Subject: Second check for our 6-inch backflow preventer

We make 6-inch reduced pressure backflow preventers for drinking water and fire mains. We need a new second check: a spring-loaded valve flap on its own screw-in seat, sold complete for new valves and as a repair module. We expect 3,000 a year.

It must stay drip-tight up to 7 kPa of forward pressure and open by 20 kPa. The flap should swing at least 60 degrees and close by itself from any position, and the seat's bore must be at least 110 mm. Rated flow is 230 m³/h, with as little pressure loss as you can manage. Back pressure is 12 bar in service and 24 bar at proof. The water is at 1 to 43 °C and carries some grit. Wetted materials must suit NSF/ANSI/CAN 61 and contain less than 0.25% lead.

Our body is fixed. Its right-hand thread has a pitch of 8 mm and takes crests 204 mm across and 2.2 mm wide, with 8 degree flanks. The thread's minor diameter is 198 mm, so whatever goes through must pass that. Upstream of it is a plain sealing bore of 205 mm. With the flap fully open, the module may take up 300 mm along the pipe.

A fitter works through the cover, from the upstream side, and turns the module with a plain bar at up to 100 N m. He handles it with one hand, so please keep it under 2 kg. For rinsing, the closing gear must hook over the 1/4-20 stud (6.35 mm) on our flange, so that he can pull the flap open.

We aim at a works cost of 90 dollars, with tooling spread over five years. We are an ordinary valve maker: machining, fabrication, presses and assembly in house, with foundries, forges, plastics and rubber moulders, spring makers, heat treaters and platers within reach.

## Design

**What the water and the fitter ask**

I take a sealing circle of 126 mm round a 122 mm bore. At 230 m³/h the water then runs at about 5.5 m/s.

- Back pressure on the flap: 1.2 MPa × π × 126²/4 = 15 kN, and 30 kN at proof.
- Back pressure on the whole module, sealed at 205 mm: 40 kN, carried by the body's thread.
- Opening: with the hinge 84 mm from the bore's centre, each kPa gives 12.5 N × 84 mm = 1.05 N m. The closing moment must lie between 7.3 and 21 N m.

**Shutting hard but opening easily**

1. *A hinged flap.* A guided poppet at the minimum bore of 110 mm needs about 28 mm of lift, but its disc and guide stay in the stream, and its spring pushes hardest at full flow. A flap swings partly aside.

2. *A cam arm instead of a spring at the hinge.* At the brief's minimum, 7 kPa on a 110 mm bore, a hinge spring must give 5.6 N m when shut. Preloaded by 60 degrees, it gives 11 N m after 60 degrees of swing, just when the flow should hold the flap open with little loss. I put the spring on a second pin opposite the hinge, where it turns a curved arm that presses on a roller at the flap's free edge.

3. *The roller close to the arm's pivot.* The axle is 15.7 mm from the spring pin, which leaves 1.2 mm between roller and coils. The cam meets the roller at 35 degrees. The force's lever is 12.3 mm about the arm's pivot and 84 mm about the flap's hinge. A spring torque of 2.6 N m thus gives 212 N on the roller and 17.8 N m on the flap, which opens at 17 kPa. As the flap opens, the contact runs out along the arm and the closing moment falls, to an estimated 1.6 N m at its least. The arm is long enough for its hook to stop the roller at 61.2 degrees; a hook 21 mm nearer the pivot would stop it at 52.7.

4. *A double torsion spring.* Two coils of 3 mm wire, 14 mm in mean diameter with nine turns each, give 65 N mm a degree. They are wound 40 degrees when shut and 83 when open. Each coil then carries 2.7 N m: 32 × 2,700/(π × 3³) = 1,020 MPa, or 1,210 with the curvature factor of 1.19. That is 78% of the strength of hard-drawn 301 wire (1,550 MPa), or 83% when a hand lifts the arm 5 degrees further for rinsing, so the spring must be preset.

**Keeping 15 kN off the hinge and out of the rubber's edge**

5. *A slot for the hinge pin.* A round hole would make the pin share the back pressure as the rubber sinks. The slot's slanted part, 1.4 mm long and 32 degrees from upright, turns the cam's push toward the hinge into a downward push on the hinge side of the seat. Its upright end, 1.2 mm long, lets the flap settle, so that the seat carries the load.

6. *A raised lip under 3 mm of silicone.* A land 1 mm wide seals and leaves grit somewhere to go. Alone it would press with 15,000/(π × 127 × 1) = 38 MPa, too much for silicone. So its inner edge has a radius of 2 mm, and its outer flank falls at 13 degrees over 10 mm. The rubber spreads onto both as the load rises.

**Two kilograms and ninety dollars**

7. *Moulded ring and flap.* A stainless disc needs 8 mm to stay at 185 MPa at proof, and weighs 1.1 kg. A stainless ring with 4 mm walls adds 1.6 kg before any hinge posts. Together they break the mass limit, and need much machining. I choose PPS with 40% glass: it hardly swells in water, creeps little and survives the silicone's cure.

8. *Cored, then closed.* Solid sections of this depth would sink and warp in the mould, so ring and flap are cored into ribbed cells from upstream. Open ribs would carry the flap's tension on their free edges. A 4 mm plate of the same resin, welded to rim and ribs, takes it and gives the silicone a flat bed.

**Through a 198 mm thread, and out again**

9. Posts, coils, pins and the shut arm stay within 197 mm. The ring has 3.6 turns of thread. Under 40 kN its root, 3.2 mm wide, sees 5.6 MPa of shear.

10. A stock 190 × 5.3 O-ring is stretched onto a 196.5 mm groove. The 205 mm bore squeezes it by 18%.

11. Four M10 × 45 stainless screws are the fitter's lugs. The bar puts 610 N on each of two; at the end of the 25 mm free shank that bends the thread's core to about 290 MPa, and at the far side of the head, 35 mm out, to 400. A moulded 10 mm lug would see 155 MPa, too near the resin's strength.

12. A 12 mm eye in the arm's tip goes over the stud.

**How each piece is made**

- Seat ring: injection moulded, with slides for thread and groove. Seat, crests and groove are then turned in one chucking, so that they run true. Draft is 0.5 to 1 degree.
- Clapper: injection moulded, with a side core for the hinge slot; the axle hole is drilled.
- Backing plate: moulded from its middle, so that it has no knit line, then hot-plate welded.
- Facing: silicone pressed and cured onto the primed clapper and plate.
- Cam arm: laser cut from 4 mm 304 plate, which needs no press tool at this volume. The cam edge is milled and the pivot reamed.
- Spring: wound from one wire on a CNC former, stress relieved and preset.
- Pins and axle: hard-drawn 301 wire, grooved; the pins are ground.
- Roller: turned from 304. Its bush and the two coil sleeves are turned from acetal rod.
- Bought: six DIN 7993 snap rings, O-ring and screws.

**Assembly, with the spring last**

1. Fit the O-ring and the screws, with thread lock, to the ring.
2. Weld the plate into the clapper and mould the facing on.
3. Fit roller, bush, axle and two snap rings.
4. Lay the clapper on the seat and push the hinge pin through.
5. Put the arm under the spring's loop and the sleeves into the coils.
6. Wind this group in a fixture, lower it between the ears and push the spring pin through.
7. Fit the four remaining snap rings, release the fixture and test.

**Against the brief**

The model doesn't yet have the change to the slot called for below: it still has the slot slanted 32 degrees from upright.

- Swing of 60 degrees: met, 61.2. The hook stops the roller 168 mm from the arm's pivot, which is also 168 mm from the hinge. The roller's axle is 153 mm from the hinge, so it then stands at arccos(153/(2 × 168)) = 62.9 degrees, of which it has 1.7 when shut.
- Tight to 7 kPa: **missed** at the worst. I estimate 8.6 kPa before the hinge side leaks, but about 6 with a weak spring and high friction in the slot. Before release the slot must therefore slant further from upright, to press the hinge side down harder; the angle has to be worked out with that friction and also without any, lest the free edge leak instead, and may leave the flap less height to float. Every module gets a drip test.
- Open by 20 kPa: to be tested. I calculate 17, or 18.7 with a spring 10% strong, before friction, which has yet to be added. Taking up the play in coils and pins lowers it to about 13.
- Closing from any position: to be tested; friction takes a good part of the smallest moment. What it leaves has to be worked out before release, and the cam's curve changed if that is too little.
- Bore: met, 122 mm against 110. Pressure loss at 230 m³/h: to be tested.
- 12 and 24 bar: to be tested. The doubtful places are the plate's weld, the inside corners of ring and clapper, and the silicone over the lip, which comes near its breaking stretch at proof. Their stresses must be worked out first, with creep at 43 °C, and the silicone needs a grade that stretches further or a rounder lip.
- Grit: to be tested.
- Body interfaces: met for thread (crests 204 mm across and 2.2 mm wide, pitch 8 mm, flanks 8 degrees, as asked), passage (197 mm through 198) and sealing bore (a 204.6 mm land in 205); the 209 mm rim needs room upstream of that bore. Length open: met, 280 mm against 300, over the screw heads and the raised arm, whose pivot is 106.5 mm up and whose tip is 173 mm above that.
- Mass: about 1.5 kg estimated, to be weighed.
- Bar at 100 N m: to be tested, both the tapped bosses and the screws when the bar bears on their heads. The screws must be ordered in class A4-70, which yields at 450 MPa, against the 400 above; the bosses' stress is still to be calculated.
- Stud: the 12 mm eye passes its 6.35 mm; pulling the flap open from it is to be tested.
- Lead, NSF/ANSI/CAN 61 and 1 to 43 °C: no leaded alloy is used, and the resins and rubbers all serve at these temperatures; approval is to be tested on the chosen grades.
- Cost: not costed; quotes, with tooling spread over 15,000 modules, must show before release whether it keeps to 90 dollars. Moulding, a laser-cut arm, plain turned parts and stock rings serve it.

design.py (build123d, millimetres) builds the pieces and their assembly, and ends with product, the parts list, where each made piece names the folder of its shop programs. Its other words: bodies: what moves as one, the first standing still; joins: how the copies of a body hold; joints: a tree, each at 0 in the pose drawn; holds_by: the pair that keeps a setting, or hand, or load; stops: copies that meet at the end of a range; followers: pushed along until they touch; springs: their two ends; order: each copy with the way it comes from, and how far; show: about six seconds of the product at work; part_of: the larger machine; yearly: how many are made in a year; spec: the ratings, loads, sizes and flows of such a product.

FILE: design.py
"""Cam-loaded second check module for a 6-inch backflow preventer, shut."""
from math import cos, pi, radians, sin, tan

from build123d import *


BAR = 12  # working pressure
DRAFT, CORE_DRAFT = 1, 0.5
SLOPE, CORE_SLOPE = tan(radians(DRAFT)), tan(radians(CORE_DRAFT))
EDGE_R = 1.5
CUP_WALL, RIB_T = 2.4, 3.8  # ring and clapper are cored from upstream: walls round the pockets and between the cells

# Seat ring; z = 0 is its downstream face
RING_H, RIM_D, RIM_H, FACE_D = 54, 209, 4.5, 197  # all that goes through the body's thread stays within FACE_D, the thread's root
BORE_D, SEAT_D, SEAT_H = 122, 126, 2.3  # the seat's lip stands clear of grit
SEAT_LAND, SEAT_FOOT = 1, 13  # a narrow land seals; a round edge and a wide flank bear back pressure and don't cut the facing
SEAT_R = (SEAT_D - BORE_D) / 2
THREAD_D, PITCH, CREST, THREAD_Z, THREAD_TURNS = 204, 8, 2.2, -37.5, 3.625  # right hand, into the valve body
FLANK, SKIM = 8, 0.2  # the flanks' angle, and the stock that the lathe takes off the moulding
O_RING_BORE, CORD = 190, 5.3  # ISO 3601; the groove stretches it by 3%, and the valve body's 205 bore squeezes it by 18%
GROOVE_D, GROOVE_W, LAND_D, LAND_H = 196.5, 7.2, 204.6, 2  # ISO 3601-2 piston gland
SLOT_R, SLOT_L, SLOT_W, SLOT_ANGLES = 85, 30, 16.2, (12.5, 37.5)  # a little wide, to thin the wall under the thread
SLOT_DEPTH = 24  # leaves a whole wall over the drill's point in the lugs' holes
ROOM_IN, ROOM_OUT, DECK, RING_RIBS = 65, 95, 3.6, (12.5, 37.5, 53, 80)  # coring from upstream
POST_R, POST_X, POST_H, POST_ROUND, POST_WALL = 80, 52.5, 25, 7, 2.4
EAR_X, BLOCK_X = 36.5, 33.5  # inner faces of the spring ears and the hinge blocks
RECESS_X, RECESS_Y, RECESS_Z = 43.5, 78, 3
GUARD_X, GUARD_Y = 13.5, 89.5
GUARD_T = 6
WELL_X, WELL_W, WELL_Y = 28, 8.3, 82
WELL_DEPTH, WELL_PAD = 14, 2  # the pad thickens the wall that a spring's leg bears on
SEAM_Y, MARK = 66.5, 0.2  # the mould's seams and marks
LUG_D, LUG_L, LUG_IN, LUG_R, LUG_BOSS = 10, 45, 20, 82, 19  # ISO 4762 M10 screws for the fitter's bar
LUG_HEAD, LUG_KEY, LUG_TAP, LUG_DRILL, LUG_HOLE = 16, 8, 22.5, 8.5, 25

# Pins, roller and retaining rings
PIN_Y, PIN_Z, PIN_HOLE = 84, 17.5, 5
PIN_L = 91  # a little short, so that its ends pass the body's thread
AXLE_Y, AXLE_Z, AXLE_HOLE, AXLE_L = 69, 22, 4, 30
PLAY, BREAK = 0.1, 0.3
PIN_D, AXLE_D = PIN_HOLE - PLAY / 2, AXLE_HOLE - PLAY  # the pin's close fit keeps the arm square over the roller
POST_HOLE, SLEEVE_BORE = 5.1, 5.2
CLIP_WIRE, CLIP_GAP, CLIP_R, CLIP_END = 0.8, 29, 0.5, 1.4  # DIN 7993 A snap rings, their gap in degrees, and their grooves
ROLLER_D, ROLLER_L = 12, 13.5
ROLLER_BORE = 8  # for a bush that keeps the roller free in water

# Clapper, backing plate and facing, on the ring's origin
DISC_D, DISC_Z, DISC_TOP = 148.4, 3.2, 27.5
FLAT_Y, LEDGE_Z = 60.5, 11.5
NOSE_Y = 73.5  # the free edge passes the coils
FORK_X, GAP_X, GAP_Y = 13, 7.5, 57.5  # cheeks thin enough to mould solid
TONGUE_X, TONGUE_TOP, TONGUE_Y, TONGUE_BACK, TAIL_Y, TAIL_Z, TAIL_R = 13, 30.5, 73, 88.5, 96.5, 16, 3
# The hinge is a slot. On its slant the cam's push wedges the hinge side onto the seat; its upright end lets back pressure bear on the seat.
TONGUE_HOLE, FLOAT, WEDGE, SINK = 5.2, 1.4, 32, 1.2
NOTCH_W, NOTCH_DEPTH = 7, 0.8
CUP_TIE, TONGUE_WALL = 12, 3.5  # coring from upstream
SPINE_X, SPINE_W, SPINE_Y, SPINE_RAMP = 12.4, 5.6, 14, 25
POCKET_W, POCKET_DEPTH, OUTER_R, INNER_R = 19.4, 10, 58.4, 30
OUTER_ARCS, INNER_ARCS = [(18.5, 36), (-29.5, 12), (-61.5, 0)], [(29, 15), (-33, 5)]  # start, sweep
BOXES = [(2.5, 13.5, 29.5, 1.5, 14), (-59.5, 10, 25, 3, 4.5)]  # y, width, length, corner, depth
EJECTORS, EJECTOR_D = [(59.5, 0), (20, 0), (20, -35)], 6.5
PLUGS = [(0, 48.5, 12), (10, 38.5, 10), (-10, 38.5, 10), (-17, 48, 6)]  # seams of the mould's inserts: x, y, d
SKIN, HOOP_W, SPOKE_T, HOOPS, CELLS_D = 3.5, 4, 3.6, (9, INNER_R, SEAT_D / 2), 140  # coring from upstream
SPOKES = [(-90, -29, 36, 90), (-90, -61.5, -29, -18, 20, 36, 50, 66, 90)]  # from each hoop to the next
FACING_D, FACING_Z = 149.4, 2
FACING_T, BED_D = 3, 143.4  # the facing, and the recess that takes it and the plate
PLATE_T, PLATE_PLAY = 4, 0.4  # a welded plate shuts the cells, in place of a solid disc too thick to mould
BED_Z = FACING_Z + FACING_T
WELD_Z = BED_Z + PLATE_T

# Cam arm; its edges are runs of (radius, turn), or (length, 0) where straight
ARM_T, EYE_D = 4, 12  # the eye passes a 1/4-20 stud
HUB_R, TOUCH = 8, 35  # the hub, and the angle at which the cam's ramp meets the roller when shut
CAM_EDGE = [(10, -10), (65, 22), (115, 73), (25, 20), (12, 40), (2, 0), (3.5, -174)]  # long enough to let the clapper swing past 60 degrees
BACK_EDGE = [(20, 31), (130, 59), (65, 0), (10, 96)]  # the tip stays within FACE_D when shut
OPEN, ARM_OPEN = 61.2, 43  # the clapper's and the arm's swing until the roller locks in the hook

# Double torsion spring and its sleeves
WIRE, COIL_R, COIL_PITCH, COILS, LOOP_R, LOOP_L, LOOP_LEAN = 3, 7, 3.35, 9, 4, 16.7, 19
LEG_L, LEG_LEAN, PRELOAD = 26, 5, 40
TOE_R, TOE, TOE_L = 6, 30, 1  # each leg bears with a bend, and not with its cut end
SLEEVE_D, SLEEVE_L = 9.5, 34.5

FAR = 110  # beyond the rim
FACE_Z = LUG_D + LUG_L - LUG_IN + RING_H
UP, DOWN = (Align.CENTER, Align.CENTER, Align.MIN), (Align.CENTER, Align.CENTER, Align.MAX)


def polar(r, angle):
    return Vector(r * cos(radians(angle)), r * sin(radians(angle)))


def around(r, angles):
    """Places at these angles from the x axis in all four quadrants, each with its x pointing outward."""
    return [Rot(0, 0, side + way * a) * Pos(r, 0) for a in angles for way in (1, -1) for side in (0, 180)]


TURNS = COILS + (LOOP_LEAN - LEG_LEAN) / 360
LEG_X = LOOP_R + TURNS * COIL_PITCH
LOOP_ROOT, LOOP_WAY = polar(COIL_R, 180 - LOOP_LEAN), polar(1, 90 - LOOP_LEAN)
LEG_ROOT, LEG_WAY = polar(COIL_R, 180 - LEG_LEAN), polar(1, 270 - LEG_LEAN)
LOOP_TIP = LOOP_ROOT + LOOP_WAY * (LOOP_L + LOOP_R)
TOE_CENTRE = LEG_ROOT + LEG_WAY * LEG_L + polar(TOE_R, -LEG_LEAN)
LEG_TIP = Vector(PIN_Y - TOE_R - WIRE / 2, PIN_Z) + TOE_CENTRE  # where a leg bears on its well
WELL_FRONT = LEG_TIP.X + LEG_TIP.Y * SLOPE


def sink(top, bottom, taper=DRAFT, mode=Mode.SUBTRACT):
    """Extrudes the last sketch down from one height to another, with draft."""
    add(Pos(0, 0, top) * extrude(amount=top - bottom, taper=taper, mode=Mode.PRIVATE).mirror(Plane.XY), mode=mode)


def band(x0, x1, y0, y1):
    """A rectangle by its four sides."""
    Polygon((x0, y0), (x1, y0), (x1, y1), (x0, y1), align=None)


def creases(part, above):
    """The sharp outside edges above a height."""
    normals = lambda edge: (face.normal_at(edge @ 0.5) for face in part.faces() if edge in face.edges())
    return [e for e in part.edges() if e.center().Z > above and not e.is_interior and Vector.get_angle(*normals(e)) > 30]


def make_thread(stock):
    root, depth = FACE_D / 2 - 0.5, (THREAD_D - FACE_D) / 2 + 0.5 + SKIM
    with BuildPart() as thread:
        with BuildSketch(Plane.XZ):
            with Locations((root + depth / 2, 0)):
                Trapezoid(CREST + 2 * (depth - SKIM) * tan(radians(FLANK)), depth, 90 - FLANK, rotation=-90)
        sweep(path=Edge.make_helix(PITCH, PITCH * THREAD_TURNS, root), is_frenet=True)
        for end in thread.faces().filter_by(GeomType.PLANE):  # both ends ramp down into the root
            extrude(end, amount=8, dir=end.normal_at() - Vector(end.center().X, end.center().Y) / (2 * root))
        Cylinder(root - 0.5, 2 * RING_H, mode=Mode.SUBTRACT)
        if not stock:
            Cylinder(THREAD_D / 2, 2 * RING_H, mode=Mode.INTERSECT)
    return Pos(0, 0, THREAD_Z) * Rot(0, 0, 180) * thread.part


def make_posts(inner_x, wall=0):
    """A pair of posts at +y, recessed for the pin's ends; with a wall, the hollows inside them."""
    low, high, slope, back = (-2 * DECK, POST_H - wall, CORE_SLOPE, ROOM_OUT - 0.1) if wall else (0, POST_H, SLOPE, FACE_D / 2)
    front, inner, outer, lean = POST_R + wall, inner_x + wall, POST_X - wall, (high - low) * slope
    with BuildPart() as posts:
        with BuildSketch(Plane.XZ) as radial:
            Polygon((front, low), (back, low), (back - lean, high), (front + lean, high), align=None)
            fillet(radial.vertices().group_by(Axis.Y)[-1].sort_by(Axis.X)[0], POST_ROUND - wall)
        revolve(axis=Axis.Z, revolution_arc=90)
        with BuildSketch(Plane.XZ):
            Polygon((inner, low), (outer, low), (outer - lean, high - 2), (RECESS_X + 0.5, high), (inner + lean, high), align=None)
        extrude(amount=-FAR, mode=Mode.INTERSECT)
        with BuildSketch():
            band(RECESS_X - wall - POST_H * slope, FAR, RECESS_Y - wall, FAR)
        sink(POST_H, RECESS_Z - wall)
        if wall:  # the pin's hole stays walled off from upstream
            with BuildSketch():
                band(0, FAR, PIN_Y - PIN_HOLE / 2 - CUP_WALL, FAR)
            sink(POST_H, PIN_Z - PIN_HOLE / 2 - CUP_WALL)
        else:
            fillet(creases(posts.part, RECESS_Z + 1), EDGE_R)
        mirror(about=Plane.YZ)
    return posts.part


def make_guards():
    """The walls behind the hinge pin, at +y; their ends centre the tongue."""
    back, lean = FACE_D / 2, POST_H * SLOPE
    with BuildPart() as guards:
        with BuildSketch(Plane.XZ):
            Polygon((back - GUARD_T, 0), (back, 0), (back - lean, POST_H), (back - GUARD_T + lean / 2, POST_H), align=None)
        revolve(axis=Axis.Z, revolution_arc=90)
        with BuildSketch():
            band(GUARD_X, BLOCK_X + 1, GUARD_Y, FAR)
        extrude(amount=POST_H, taper=DRAFT, mode=Mode.INTERSECT)
        fillet([e for e in creases(guards.part, 1) if e.center().X < BLOCK_X], EDGE_R / 2)
        mirror(about=Plane.YZ)
    return guards.part


def make_ring_pockets(wall=0):
    """The eight oblong pockets and the two wells for the spring's legs; with a wall, the cups round them."""
    with BuildPart() as pockets:
        with BuildSketch():
            with Locations(around(SLOT_R, SLOT_ANGLES)):
                SlotOverall(SLOT_L + 2 * wall, SLOT_W + 2 * wall, rotation=90)
                if wall:  # each cup is tied squarely to the threaded wall
                    Rectangle(SLOT_W / 2 + 2 * wall, SLOT_L - wall, align=(Align.MIN, Align.CENTER))
        sink(0, -SLOT_DEPTH - wall, CORE_DRAFT, Mode.ADD)
        with BuildSketch():
            front = WELL_FRONT - WELL_PAD if wall else WELL_FRONT
            with Locations([(side * (WELL_X + WELL_W / 2), (front + WELL_Y) / 2) for side in (1, -1)]):
                RectangleRounded(WELL_W + 2 * wall, WELL_Y - front + 2 * wall, 1 + wall)
        sink(0, -WELL_DEPTH - wall, mode=Mode.ADD)
    return pockets.part


def make_ring_hollow():
    """The ribbed cells that core the ring out from upstream."""
    spread, foot = (RING_H - DECK) * CORE_SLOPE, BORE_D / 2 + SEAT_FOOT
    rise = SEAT_H * (foot - ROOM_IN) / (SEAT_FOOT - SEAT_R - SEAT_LAND)  # the deck keeps its thickness under the seat's flank
    with BuildPart() as hollow:
        with BuildSketch(Plane.XZ):
            Polygon((ROOM_IN - spread, -RING_H), (ROOM_OUT + spread, -RING_H), (ROOM_OUT, -DECK), (foot, -DECK), (ROOM_IN, rise - DECK), align=None)
        revolve(axis=Axis.Z)
        add(make_posts(EAR_X, POST_WALL))
        add(make_posts(BLOCK_X, POST_WALL), rotation=(0, 0, 180))
        add(make_ring_pockets(CUP_WALL), mode=Mode.SUBTRACT)
        with BuildSketch():
            with Locations(around((ROOM_IN + ROOM_OUT) / 2, RING_RIBS)):
                Rectangle(ROOM_OUT - ROOM_IN + 4, RIB_T)
        sink(POST_H, -RING_H, CORE_DRAFT)
        with BuildSketch():
            with Locations(around(LUG_R, SLOT_ANGLES[1:])):
                Circle(LUG_BOSS / 2)
        sink(0, -RING_H, CORE_DRAFT)
    return hollow.part


def make_seat_ring(stock=0):
    """With stock, the moulding before its seat, crests, groove and holes are cut to size."""
    bore, face, rim = BORE_D / 2, FACE_D / 2, RIM_D / 2
    groove, land, crown = GROOVE_D / 2 + stock, LAND_D / 2 + stock, SEAT_D / 2 + SEAT_LAND
    shoulder = RIM_H - RING_H
    flank = shoulder + GROOVE_W
    with BuildPart() as ring:
        with BuildSketch(Plane.XZ) as section:
            Polygon((bore, 0), (bore + RING_H * CORE_SLOPE, 0.5 - RING_H), (bore + 1, -RING_H), (rim - 1, -RING_H), (rim, 1 - RING_H),
                    (rim, shoulder + stock), (groove, shoulder + 2 * stock), (groove, flank - 2 * stock), (land, flank - stock),
                    (land, flank + LAND_H - 0.2), (face, flank + LAND_H), (face, 0),
                    (bore + SEAT_FOOT, 0), (crown, SEAT_H), (bore, SEAT_H), align=None)
            if stock:
                with Locations((bore, SEAT_H)):
                    Trapezoid(crown - bore, 2 * stock, 60, 30, align=Align.MIN)
            else:
                fillet(section.vertices().sort_by_distance((bore, SEAT_H))[0], SEAT_R)
        revolve(axis=Axis.Z)
        with BuildSketch():
            with GridLocations(2 * POST_X + FAR + 1, 2 * SEAM_Y + FAR, 2, 2):
                Rectangle(FAR, FAR)
        sink(0, -MARK)
        add(make_posts(EAR_X))
        add([make_posts(BLOCK_X), make_guards()], rotation=(0, 0, 180))
        add([make_ring_pockets(), make_ring_hollow()], mode=Mode.SUBTRACT)
        with Locations((0, PIN_Y, PIN_Z), (0, -PIN_Y, PIN_Z)):
            Cylinder((POST_HOLE - stock) / 2, RIM_D, rotation=(0, 90, 0), mode=Mode.SUBTRACT)
        with Locations([Pos(0, 0, -RING_H) * at for at in around(LUG_R, SLOT_ANGLES[1:])]):
            if stock:
                Cone((LUG_DRILL - stock) / 2, (LUG_DRILL - stock) / 2 - LUG_HOLE * CORE_SLOPE, LUG_HOLE, align=UP, mode=Mode.SUBTRACT)
            else:
                Cylinder(LUG_DRILL / 2, LUG_HOLE, align=UP, mode=Mode.SUBTRACT)
                Cylinder(LUG_D / 2, LUG_TAP, align=UP, mode=Mode.SUBTRACT)
        add(make_thread(stock))
    return ring.part


def make_clapper_pockets(wall=0):
    """The pockets in the clapper's back; with a wall, the cups round them, the outer ones tied to the rim."""
    floor = DISC_TOP - SKIN if wall else DISC_TOP
    rows = [(OUTER_R, OUTER_ARCS, POCKET_W + 2 * wall), (INNER_R, INNER_ARCS, POCKET_W + 2 * wall)]
    with BuildPart() as pockets:
        with BuildSketch():
            for r, arcs, width in rows + ([(CELLS_D / 2 + 1, OUTER_ARCS, CUP_TIE)] if wall else []):
                for start, turn in arcs:
                    if turn:
                        SlotArc(Edge.make_circle(r, start_angle=start, end_angle=start + turn), width)
                    else:
                        with Locations(polar(r, start)):
                            Circle(width / 2)
        sink(DISC_TOP, floor - POCKET_DEPTH, mode=Mode.ADD)
        mirror(about=Plane.YZ)
        for y, width, length, corner, depth in BOXES:
            with BuildSketch():
                with Locations((0, y)):
                    RectangleRounded(width + 2 * wall, length + 2 * wall, corner + wall)
            sink(DISC_TOP, floor - depth, mode=Mode.ADD)
        if not wall:
            fillet([e for e in pockets.edges().filter_by(Plane.XY) if e.center().Z < DISC_TOP - 1], 1)
    return pockets.part


def make_clapper_cells():
    """The ribbed cells that core the disc out above the backing plate."""
    with BuildPart() as cells:
        with BuildSketch(Plane.XY.offset(WELD_Z)):
            Circle(CELLS_D / 2)
        extrude(amount=DISC_TOP - SKIN - WELD_Z, taper=DRAFT)
        add(make_clapper_pockets(CUP_WALL), mode=Mode.SUBTRACT)
        with BuildSketch():
            band(-FAR, FAR, FLAT_Y - CUP_WALL, FAR)
            band(-GAP_X - CUP_WALL, GAP_X + CUP_WALL, GAP_Y - CUP_WALL, FAR)
        sink(DISC_TOP, WELD_Z)
        with BuildSketch(Plane.XZ):  # the outer hoop backs the plate over the seat
            with Locations([(r, (DISC_TOP + WELD_Z) / 2) for r in HOOPS]):
                Trapezoid(HOOP_W, DISC_TOP - WELD_Z, 90 - CORE_DRAFT, rotation=180)
        revolve(axis=Axis.Z, mode=Mode.SUBTRACT)
        with BuildSketch():
            for inner, outer, angles in zip(HOOPS, HOOPS[1:], SPOKES):
                with Locations([Rot(0, 0, a) * Pos(inner, 0) for a in [*angles, *(180 - a for a in angles[1:-1])]]):
                    Rectangle(outer - inner, SPOKE_T, align=(Align.MIN, Align.CENTER))
        sink(DISC_TOP, WELD_Z, CORE_DRAFT)
    return cells.part


def make_bed(low, high, play=0):
    """The recess in the clapper's face, between two heights."""
    with BuildPart() as bed:
        with BuildSketch(Plane.XY.offset(low)):
            Circle((BED_D - play) / 2 - (low - DISC_Z) * SLOPE)
        extrude(amount=high - low, taper=DRAFT)
    return bed.part


def make_tongue(wall=0):
    """The clapper's tongue; with a wall, the two cells that core it."""
    high, heel = TONGUE_TOP - wall, wall - TAIL_Y - 0.3 if wall else -TONGUE_BACK
    with BuildPart() as tongue:
        with BuildSketch(Plane.XY.offset(DISC_Z)):
            if wall:
                band(wall / 2, TONGUE_X - wall, -FAR, -FACING_D / 2 - 0.2)
                band(wall - TONGUE_X, -wall / 2, -FAR, -FACING_D / 2 - 0.2)
            else:
                band(-TONGUE_X, TONGUE_X, -FAR, 1 - TONGUE_Y)
        extrude(amount=high - DISC_Z, taper=DRAFT)
        with BuildSketch(Plane.YZ):
            Polygon((0, DISC_Z), (0, high), (wall - TONGUE_BACK, high), (wall - TAIL_Y, TAIL_Z), (heel, DISC_Z), align=None)
        extrude(amount=FAR, both=True, mode=Mode.INTERSECT)
        if not wall:
            fillet([e for e in creases(tongue.part, TAIL_Z + 1) if e.center().Y < -TONGUE_BACK - 1], TAIL_R)
            fillet([e for e in tongue.edges().group_by(Axis.Z)[-1] if e.center().Y < -TONGUE_Y - 1], EDGE_R / 2)
    return tongue.part


def make_hinge_slot(to_x):
    with BuildPart() as slot:
        with BuildSketch(Plane.YZ.offset(-GUARD_X)):
            pin = Vector(-PIN_Y, PIN_Z)
            with Locations(pin):
                SlotCenterToCenter(FLOAT, TONGUE_HOLE, rotation=90 - WEDGE)
            with Locations(pin + polar(FLOAT / 2, 90 - WEDGE) + (0, SINK / 2)):
                SlotCenterToCenter(SINK, TONGUE_HOLE, rotation=90)
        extrude(amount=GUARD_X + to_x)
    return slot.part


def make_clapper(holes=True):
    with BuildPart() as clapper:
        with BuildSketch(Plane.XY.offset(DISC_Z)):
            Circle(DISC_D / 2)
        extrude(amount=DISC_TOP - DISC_Z, taper=DRAFT)
        with BuildSketch():
            band(-FAR, FAR, FLAT_Y, FAR)
        sink(DISC_TOP, LEDGE_Z)
        with BuildSketch(Plane.XY.offset(DISC_Z)):  # the roller's fork
            band(-FORK_X, FORK_X, GAP_Y, FAR)
        extrude(amount=DISC_TOP - DISC_Z, taper=CORE_DRAFT)
        with BuildSketch():
            band(-FAR, FAR, NOSE_Y, 2 * FAR)
        sink(DISC_TOP, DISC_Z)
        fillet(clapper.edges().filter_by(Axis.X).group_by(Axis.Z)[-1].sort_by(Axis.Y)[-1], NOSE_Y - AXLE_Y)  # the roller stands proud of its cheeks
        with BuildSketch():
            band(-GAP_X, GAP_X, GAP_Y, FAR)
        sink(DISC_TOP, LEDGE_Z, CORE_DRAFT)
        add(make_clapper_pockets(), mode=Mode.SUBTRACT)
        fillet([e for e in clapper.edges().group_by(Axis.Z)[-1] if e.center().Y < GAP_Y - 1], 0.7)
        add(make_tongue())
        with BuildPart():  # two spines ramp up to the tongue
            with BuildSketch(Plane.XY.offset(DISC_TOP - 1)):
                for x in (SPINE_X, -SPINE_X):
                    band(x - SPINE_W / 2, x + SPINE_W / 2, 0.5 - TONGUE_Y, SPINE_Y)
            extrude(amount=TONGUE_TOP - DISC_TOP + 1, taper=8)
            split(bisect_by=Plane((0, SPINE_Y, DISC_TOP), z_dir=(0, TONGUE_TOP - DISC_TOP, SPINE_RAMP)), keep=Keep.BOTTOM)
        with BuildSketch():
            band(-NOTCH_W / 2, NOTCH_W / 2, -FAR, 0)
        sink(TONGUE_TOP, TONGUE_TOP - NOTCH_DEPTH)
        with BuildSketch():
            for x, y, d in PLUGS + [(side * x, y, EJECTOR_D) for x, y in EJECTORS for side in (1, -1)]:
                with Locations((x, y)):
                    Circle(d / 2)
        sink(DISC_TOP, DISC_TOP - MARK)
        with Locations((0, 2 - PIN_Y, TONGUE_TOP - NOTCH_DEPTH)):
            Cylinder(EJECTOR_D / 2 - 0.5, MARK, align=DOWN, mode=Mode.SUBTRACT)
        add([make_bed(DISC_Z, WELD_Z), make_clapper_cells(), make_tongue(TONGUE_WALL)], mode=Mode.SUBTRACT)
        if holes:
            add(make_hinge_slot(GUARD_X), mode=Mode.SUBTRACT)
            with Locations((0, AXLE_Y, AXLE_Z)):
                Cylinder(AXLE_HOLE / 2, AXLE_L, rotation=(0, 90, 0), mode=Mode.SUBTRACT)
    return clapper.part

def make_backing_plate():
    return make_bed(BED_Z, WELD_Z, PLATE_PLAY)


def make_facing():
    with BuildPart() as facing:
        with BuildSketch(Plane.XY.offset(FACING_Z)):
            Circle(FACING_D / 2)
            split(bisect_by=Plane.XZ.offset(-NOSE_Y - 0.5))
        extrude(amount=DISC_Z - FACING_Z)
        add(make_bed(DISC_Z, BED_Z))
    return facing.part


def run(start, heading, steps):
    """Draws a run of tangent arcs and straights, and gives its end."""
    for size, turn in steps:
        way = polar(1, heading)
        start = (JernArc(start, way, size, turn) if turn else Line(start, start + way * size)) @ 1
        heading += turn
    return start

def arm_outline():
    """The arm's outline about its pivot, and the middle of its eye."""
    touch = Vector(AXLE_Y - PIN_Y, AXLE_Z - PIN_Z) + polar(ROLLER_D / 2, TOUCH)
    with BuildSketch() as outline:
        with BuildLine() as edge:
            tip = run(touch, 90 + TOUCH, CAM_EDGE)
            corner = run(Vector(HUB_R, 0), 90, BACK_EDGE)
            eye = edge.edges(Select.LAST)[0].arc_center
            Line(tip, corner)
            Polyline(touch, touch + polar(HUB_R, TOUCH - 90), (HUB_R, 0))
        make_face()
        Circle(HUB_R)
        fillet(outline.vertices().sort_by_distance((-HUB_R, 0))[0], HUB_R / 2)
    return outline.sketch.face(), eye


def make_cam_arm():
    outline, eye = arm_outline()
    with BuildPart() as arm:
        extrude(outline, amount=ARM_T / 2, both=True)
        Hole(PIN_HOLE / 2)
        with Locations(eye):
            Hole(EYE_D / 2)
    return arm.part


def make_spring():
    """About its axis, z, as the arm is: a leg, a coil and half the loop, and their mirror image."""
    inner, outer = LOOP_ROOT + Vector(0, 0, LOOP_R), LEG_ROOT + Vector(0, 0, LEG_X)
    with BuildPart() as spring:
        with BuildLine() as path:
            TangentArc(LOOP_TIP, inner + LOOP_WAY * LOOP_L, tangent=(0, 0, 1))
            Line(inner + LOOP_WAY * LOOP_L, inner)
            add(Rot(0, 0, 180 - LOOP_LEAN) * Edge.make_helix(COIL_PITCH, TURNS * COIL_PITCH, COIL_R, (0, 0, LOOP_R)))
            run(outer, 270 - LEG_LEAN, [(LEG_L, 0), (TOE_R, TOE), (TOE_L, 0)])
        with BuildSketch(Plane(LOOP_TIP)):
            Circle(WIRE / 2)
        sweep(path=path.wire())
        mirror(about=Plane.XY)
    return spring.part


def make_tube(outer, bore, length):
    with BuildPart() as tube:
        Cylinder(outer / 2, length)
        Hole(bore / 2)
        chamfer(tube.edges().filter_by(GeomType.CIRCLE), BREAK)
    return tube.part


def make_sleeve():
    return make_tube(SLEEVE_D, SLEEVE_BORE, SLEEVE_L)


def make_roller():
    return make_tube(ROLLER_D, ROLLER_BORE, ROLLER_L)


def make_roller_bush():
    return make_tube(ROLLER_BORE - PLAY, AXLE_HOLE, ROLLER_L)


def clip_at(length):
    return length / 2 - CLIP_END


def make_grooved(hole, diameter, length):
    with BuildPart() as pin:
        Cylinder(diameter / 2, length)
        chamfer(pin.edges().filter_by(GeomType.CIRCLE), BREAK)
        with Locations((0, 0, clip_at(length)), (0, 0, -clip_at(length))):
            Torus((hole - CLIP_WIRE) / 2 + CLIP_R, CLIP_R, mode=Mode.SUBTRACT)
    return pin.part


def make_pin():
    return make_grooved(PIN_HOLE, PIN_D, PIN_L)


def make_axle():
    return make_grooved(AXLE_HOLE, AXLE_D, AXLE_L)


def make_clip(shaft):
    with BuildPart() as clip:
        Torus(shaft / 2, CLIP_WIRE / 2, major_angle=360 - CLIP_GAP, rotation=(0, 0, CLIP_GAP / 2))
    return clip.part


def make_o_ring():
    with BuildPart() as o_ring:
        Torus((GROOVE_D + CORD) / 2, CORD / 2)
    return o_ring.part


def make_lug():
    with BuildPart() as lug:
        Cylinder(LUG_D / 2, LUG_L, align=DOWN)
        Cylinder(LUG_HEAD / 2, LUG_D, align=UP)
        chamfer([lug.edges().sort_by(Axis.Z)[end] for end in (0, -1)], 0.6)
        with BuildSketch(Plane.XY.offset(LUG_D)):
            RegularPolygon(LUG_KEY / 2, 6, major_radius=False)
        extrude(amount=-LUG_D / 2, mode=Mode.SUBTRACT)
    return lug.part


HINGE, PIVOT, AXLE = (0, -PIN_Y, FACE_Z + PIN_Z), (0, PIN_Y, FACE_Z + PIN_Z), (0, AXLE_Y, FACE_Z + AXLE_Z)

if __name__ == "__main__":
    face = Pos(0, 0, FACE_Z)
    hinge, pivot, axle = (Pos(at) * Plane.YZ.location for at in (HINGE, PIVOT, AXLE))
    pin, sleeve, lug, pin_clip, axle_clip = make_pin(), make_sleeve(), make_lug(), make_clip(PIN_HOLE), make_clip(AXLE_HOLE)
    assembly = Compound(children=[
        face * make_seat_ring(),  # Seat ring-1
        face * make_clapper(),  # Clapper-1
        face * make_backing_plate(),  # Backing plate-1
        face * make_facing(),  # Seal facing-1
        pivot * make_cam_arm(),  # Cam arm-1
        pivot * make_spring(),  # Spring-1
        *[pivot * Pos(0, 0, side * (ARM_T / 2 + PLAY + SLEEVE_L / 2)) * sleeve for side in (-1, 1)],  # Sleeve
        *[at * pin for at in (hinge, pivot)],  # Pin
        *[at * Pos(0, 0, side * clip_at(PIN_L)) * pin_clip for at in (hinge, pivot) for side in (-1, 1)],  # Pin clip
        axle * make_roller(),  # Roller-1
        axle * make_roller_bush(),  # Roller bush-1
        axle * make_axle(),  # Axle-1
        *[axle * Pos(0, 0, side * clip_at(AXLE_L)) * axle_clip for side in (-1, 1)],  # Axle clip
        face * Pos(0, 0, RIM_H + CORD / 2 - RING_H) * make_o_ring(),  # O-ring-1
        *[Pos(0, 0, LUG_D) * at * Rot(180, 0, 0) * lug for at in around(LUG_R, SLOT_ANGLES[1:])],  # Lug, thread lock
    ])

X, LEFT, Z = [1, 0, 0], [-1, 0, 0], [0, 0, 1]
lugs = [f"Lug, thread lock-{i}" for i in (1, 2, 3, 4)]
clip = {"material": "stainless spring steel 301", "finish": "stainless steel", "flexible": True}
product = {
    "name": "Cam check valve module for a 6-inch backflow preventer",
    "yearly": 3000,
    "part_of": "backflow preventer for drinking water",
    "pieces": {
        "Seat ring": {"folder": "seat_ring", "material": "PPS-GF40", "finish": "#303236 plastic"},
        "Clapper": {"folder": "clapper", "material": "PPS-GF40", "finish": "#38393c plastic"},
        "Backing plate": {"folder": "backing_plate", "material": "PPS-GF40", "finish": "#38393c plastic"},
        "Seal facing": {"folder": "seal_facing", "material": "silicone", "finish": "#f04a2c rubber"},
        "Cam arm": {"folder": "cam_arm", "material": "stainless steel 304", "finish": "stainless steel"},
        "Spring": {"folder": "spring", "material": "stainless spring steel 301", "finish": "#9a8878 steel"},
        "Sleeve": {"folder": "sleeve", "material": "acetal (POM)", "finish": "white plastic"},
        "Pin": {"folder": "pin", "material": "stainless spring steel 301", "finish": "#b08058 steel"},
        "Roller": {"folder": "roller", "material": "stainless steel 304", "finish": "polished stainless steel"},
        "Roller bush": {"folder": "roller_bush", "material": "acetal (POM)", "finish": "black plastic"},
        "Axle": {"folder": "axle", "material": "stainless spring steel 301", "finish": "stainless steel"},
        "Pin clip": {"bought": "round wire snap ring DIN 7993 A5, on a shaft 5, wire 0.8", "grams": 0.06, **clip},
        "Axle clip": {"bought": "round wire snap ring DIN 7993 A4, on a shaft 4, wire 0.8", "grams": 0.05, **clip},
        "O-ring": {"bought": f"ORING {O_RING_BORE}x{CORD}", "material": "rubber EPDM", "finish": "black rubber"},
        "Lug, thread lock": {"bought": f"ISO4762 M{LUG_D}x{LUG_L}", "material": "stainless steel 316", "finish": "stainless steel"},
    },
    "bodies": {
        "ring": ["Seat ring-1"],  # pins and sleeves are free to turn
        "clapper": ["Clapper-1", "Backing plate-1", "Seal facing-1", "Axle-1", "Axle clip-1", "Axle clip-2"],  # the axle is free to turn
        "roller": ["Roller-1", "Roller bush-1"],  # the bush floats between roller and axle
        "arm": ["Cam arm-1"],
    },
    "joins": [
        ["Backing plate-1", "Clapper-1", "weld"],  # by hot plate, to the rim and every rib
        *[["Seal facing-1", name, "overmould"] for name in ("Clapper-1", "Backing plate-1")],
        ["O-ring-1", "Seat ring-1", "press"],  # only stretched onto its groove
        *[[name, "Seat ring-1", "glue"] for name in lugs],  # screwed in with thread lock
    ],
    "joints": [
        # the clapper also floats in its slot, and passes the hook when the arm is lifted for cleaning
        {"name": "open", "type": "hinge", "on": "ring", "moves": "clapper", "at": HINGE, "axis": X, "range": [0, OPEN], "holds_by": "load"},
        {"name": "cam", "type": "hinge", "on": "ring", "moves": "arm", "at": PIVOT, "axis": LEFT, "range": [0, ARM_OPEN]},  # in service; a hand lifts it to 48 for cleaning
        {"name": "roll", "type": "hinge", "on": "clapper", "moves": "roller", "at": AXLE, "axis": X},
    ],
    "followers": [{"joint": "cam", "between": ["Cam arm-1", "Roller-1"], "toward": -1}],
    "stops": [{"joint": "open", "at": 0, "between": ["Seal facing-1", "Seat ring-1"]}, {"joint": "open", "at": OPEN, "between": ["Roller-1", "Cam arm-1"]}],
    "springs": [{"copy": "Spring-1", "from": ["ring", [LEG_X, LEG_TIP.X, FACE_Z + LEG_TIP.Y]], "to": ["arm", Vector(PIVOT) + Vector(0, LOOP_TIP.X, LOOP_TIP.Y)]}],
    "order": [
        {"put": ["Seat ring-1"]},
        {"put": ["O-ring-1"], "from": Z, "travel": 90},
        {"put": lugs, "from": [0, 0, -1], "travel": 25},
        {"group": "flap", "steps": [
            {"put": ["Clapper-1"]},
            {"put": ["Backing plate-1"], "from": [0, 0, -1], "travel": 10},
            {"put": ["Seal facing-1"], "from": [0, 0, -1], "travel": 30},  # moulded in place
            {"group": "wheel", "steps": [{"put": ["Roller-1"]}, {"put": ["Roller bush-1"], "from": X, "travel": 15}]},
            {"put": ["@wheel"], "from": Z, "travel": 20},
            {"put": ["Axle-1"], "from": X, "travel": 35},
            {"put": ["Axle clip-1"], "from": LEFT, "travel": 5},
            {"put": ["Axle clip-2"], "from": X, "travel": 5}]},
        {"put": ["@flap"], "from": Z, "travel": 40},
        {"put": ["Pin-1"], "from": X, "travel": 105},
        {"group": "closer", "steps": [
            {"put": ["Spring-1"]},
            {"put": ["Cam arm-1"], "from": [0, -1, 0], "travel": 30},
            {"put": ["Sleeve-1"], "from": LEFT, "travel": 40},
            {"put": ["Sleeve-2"], "from": X, "travel": 40}]},
        {"put": ["@closer"], "from": Z, "travel": 50},  # a fixture winds the spring until the pin is in
        {"put": ["Pin-2"], "from": X, "travel": 105},
        {"put": ["Pin clip-1", "Pin clip-3"], "from": LEFT, "travel": 10},
        {"put": ["Pin clip-2", "Pin clip-4"], "from": X, "travel": 10},
    ],
    "show": [{"move": {"open": angle, "roll": -30 * angle}, "seconds": seconds} for angle, seconds in ((12, 1.2), (OPEN, 1.8), (35, 1.2), (0, 1.8))],
    "spec": {
        "size": [RIM_D, RIM_D, None],
        "celsius": [1, 43],
        # back pressure, spread over the clapper and borne by the seat
        "loads": [{"on": "Clapper-1", "newtons": round(BAR / 10 * pi * SEAT_D**2 / 4), "way": [0, 0, -1]}, {"in": "Seat ring-1", "bar": BAR}],
        "flows": [{"of": "water", "bar": BAR, "in": [0, 0, FACE_Z - RING_H + 5], "out": [0, 5 - PIN_Y, FACE_Z + 1],
                   "open": {"open": OPEN}, "shut": {"open": 0}, "bore": 118}],
    },
}
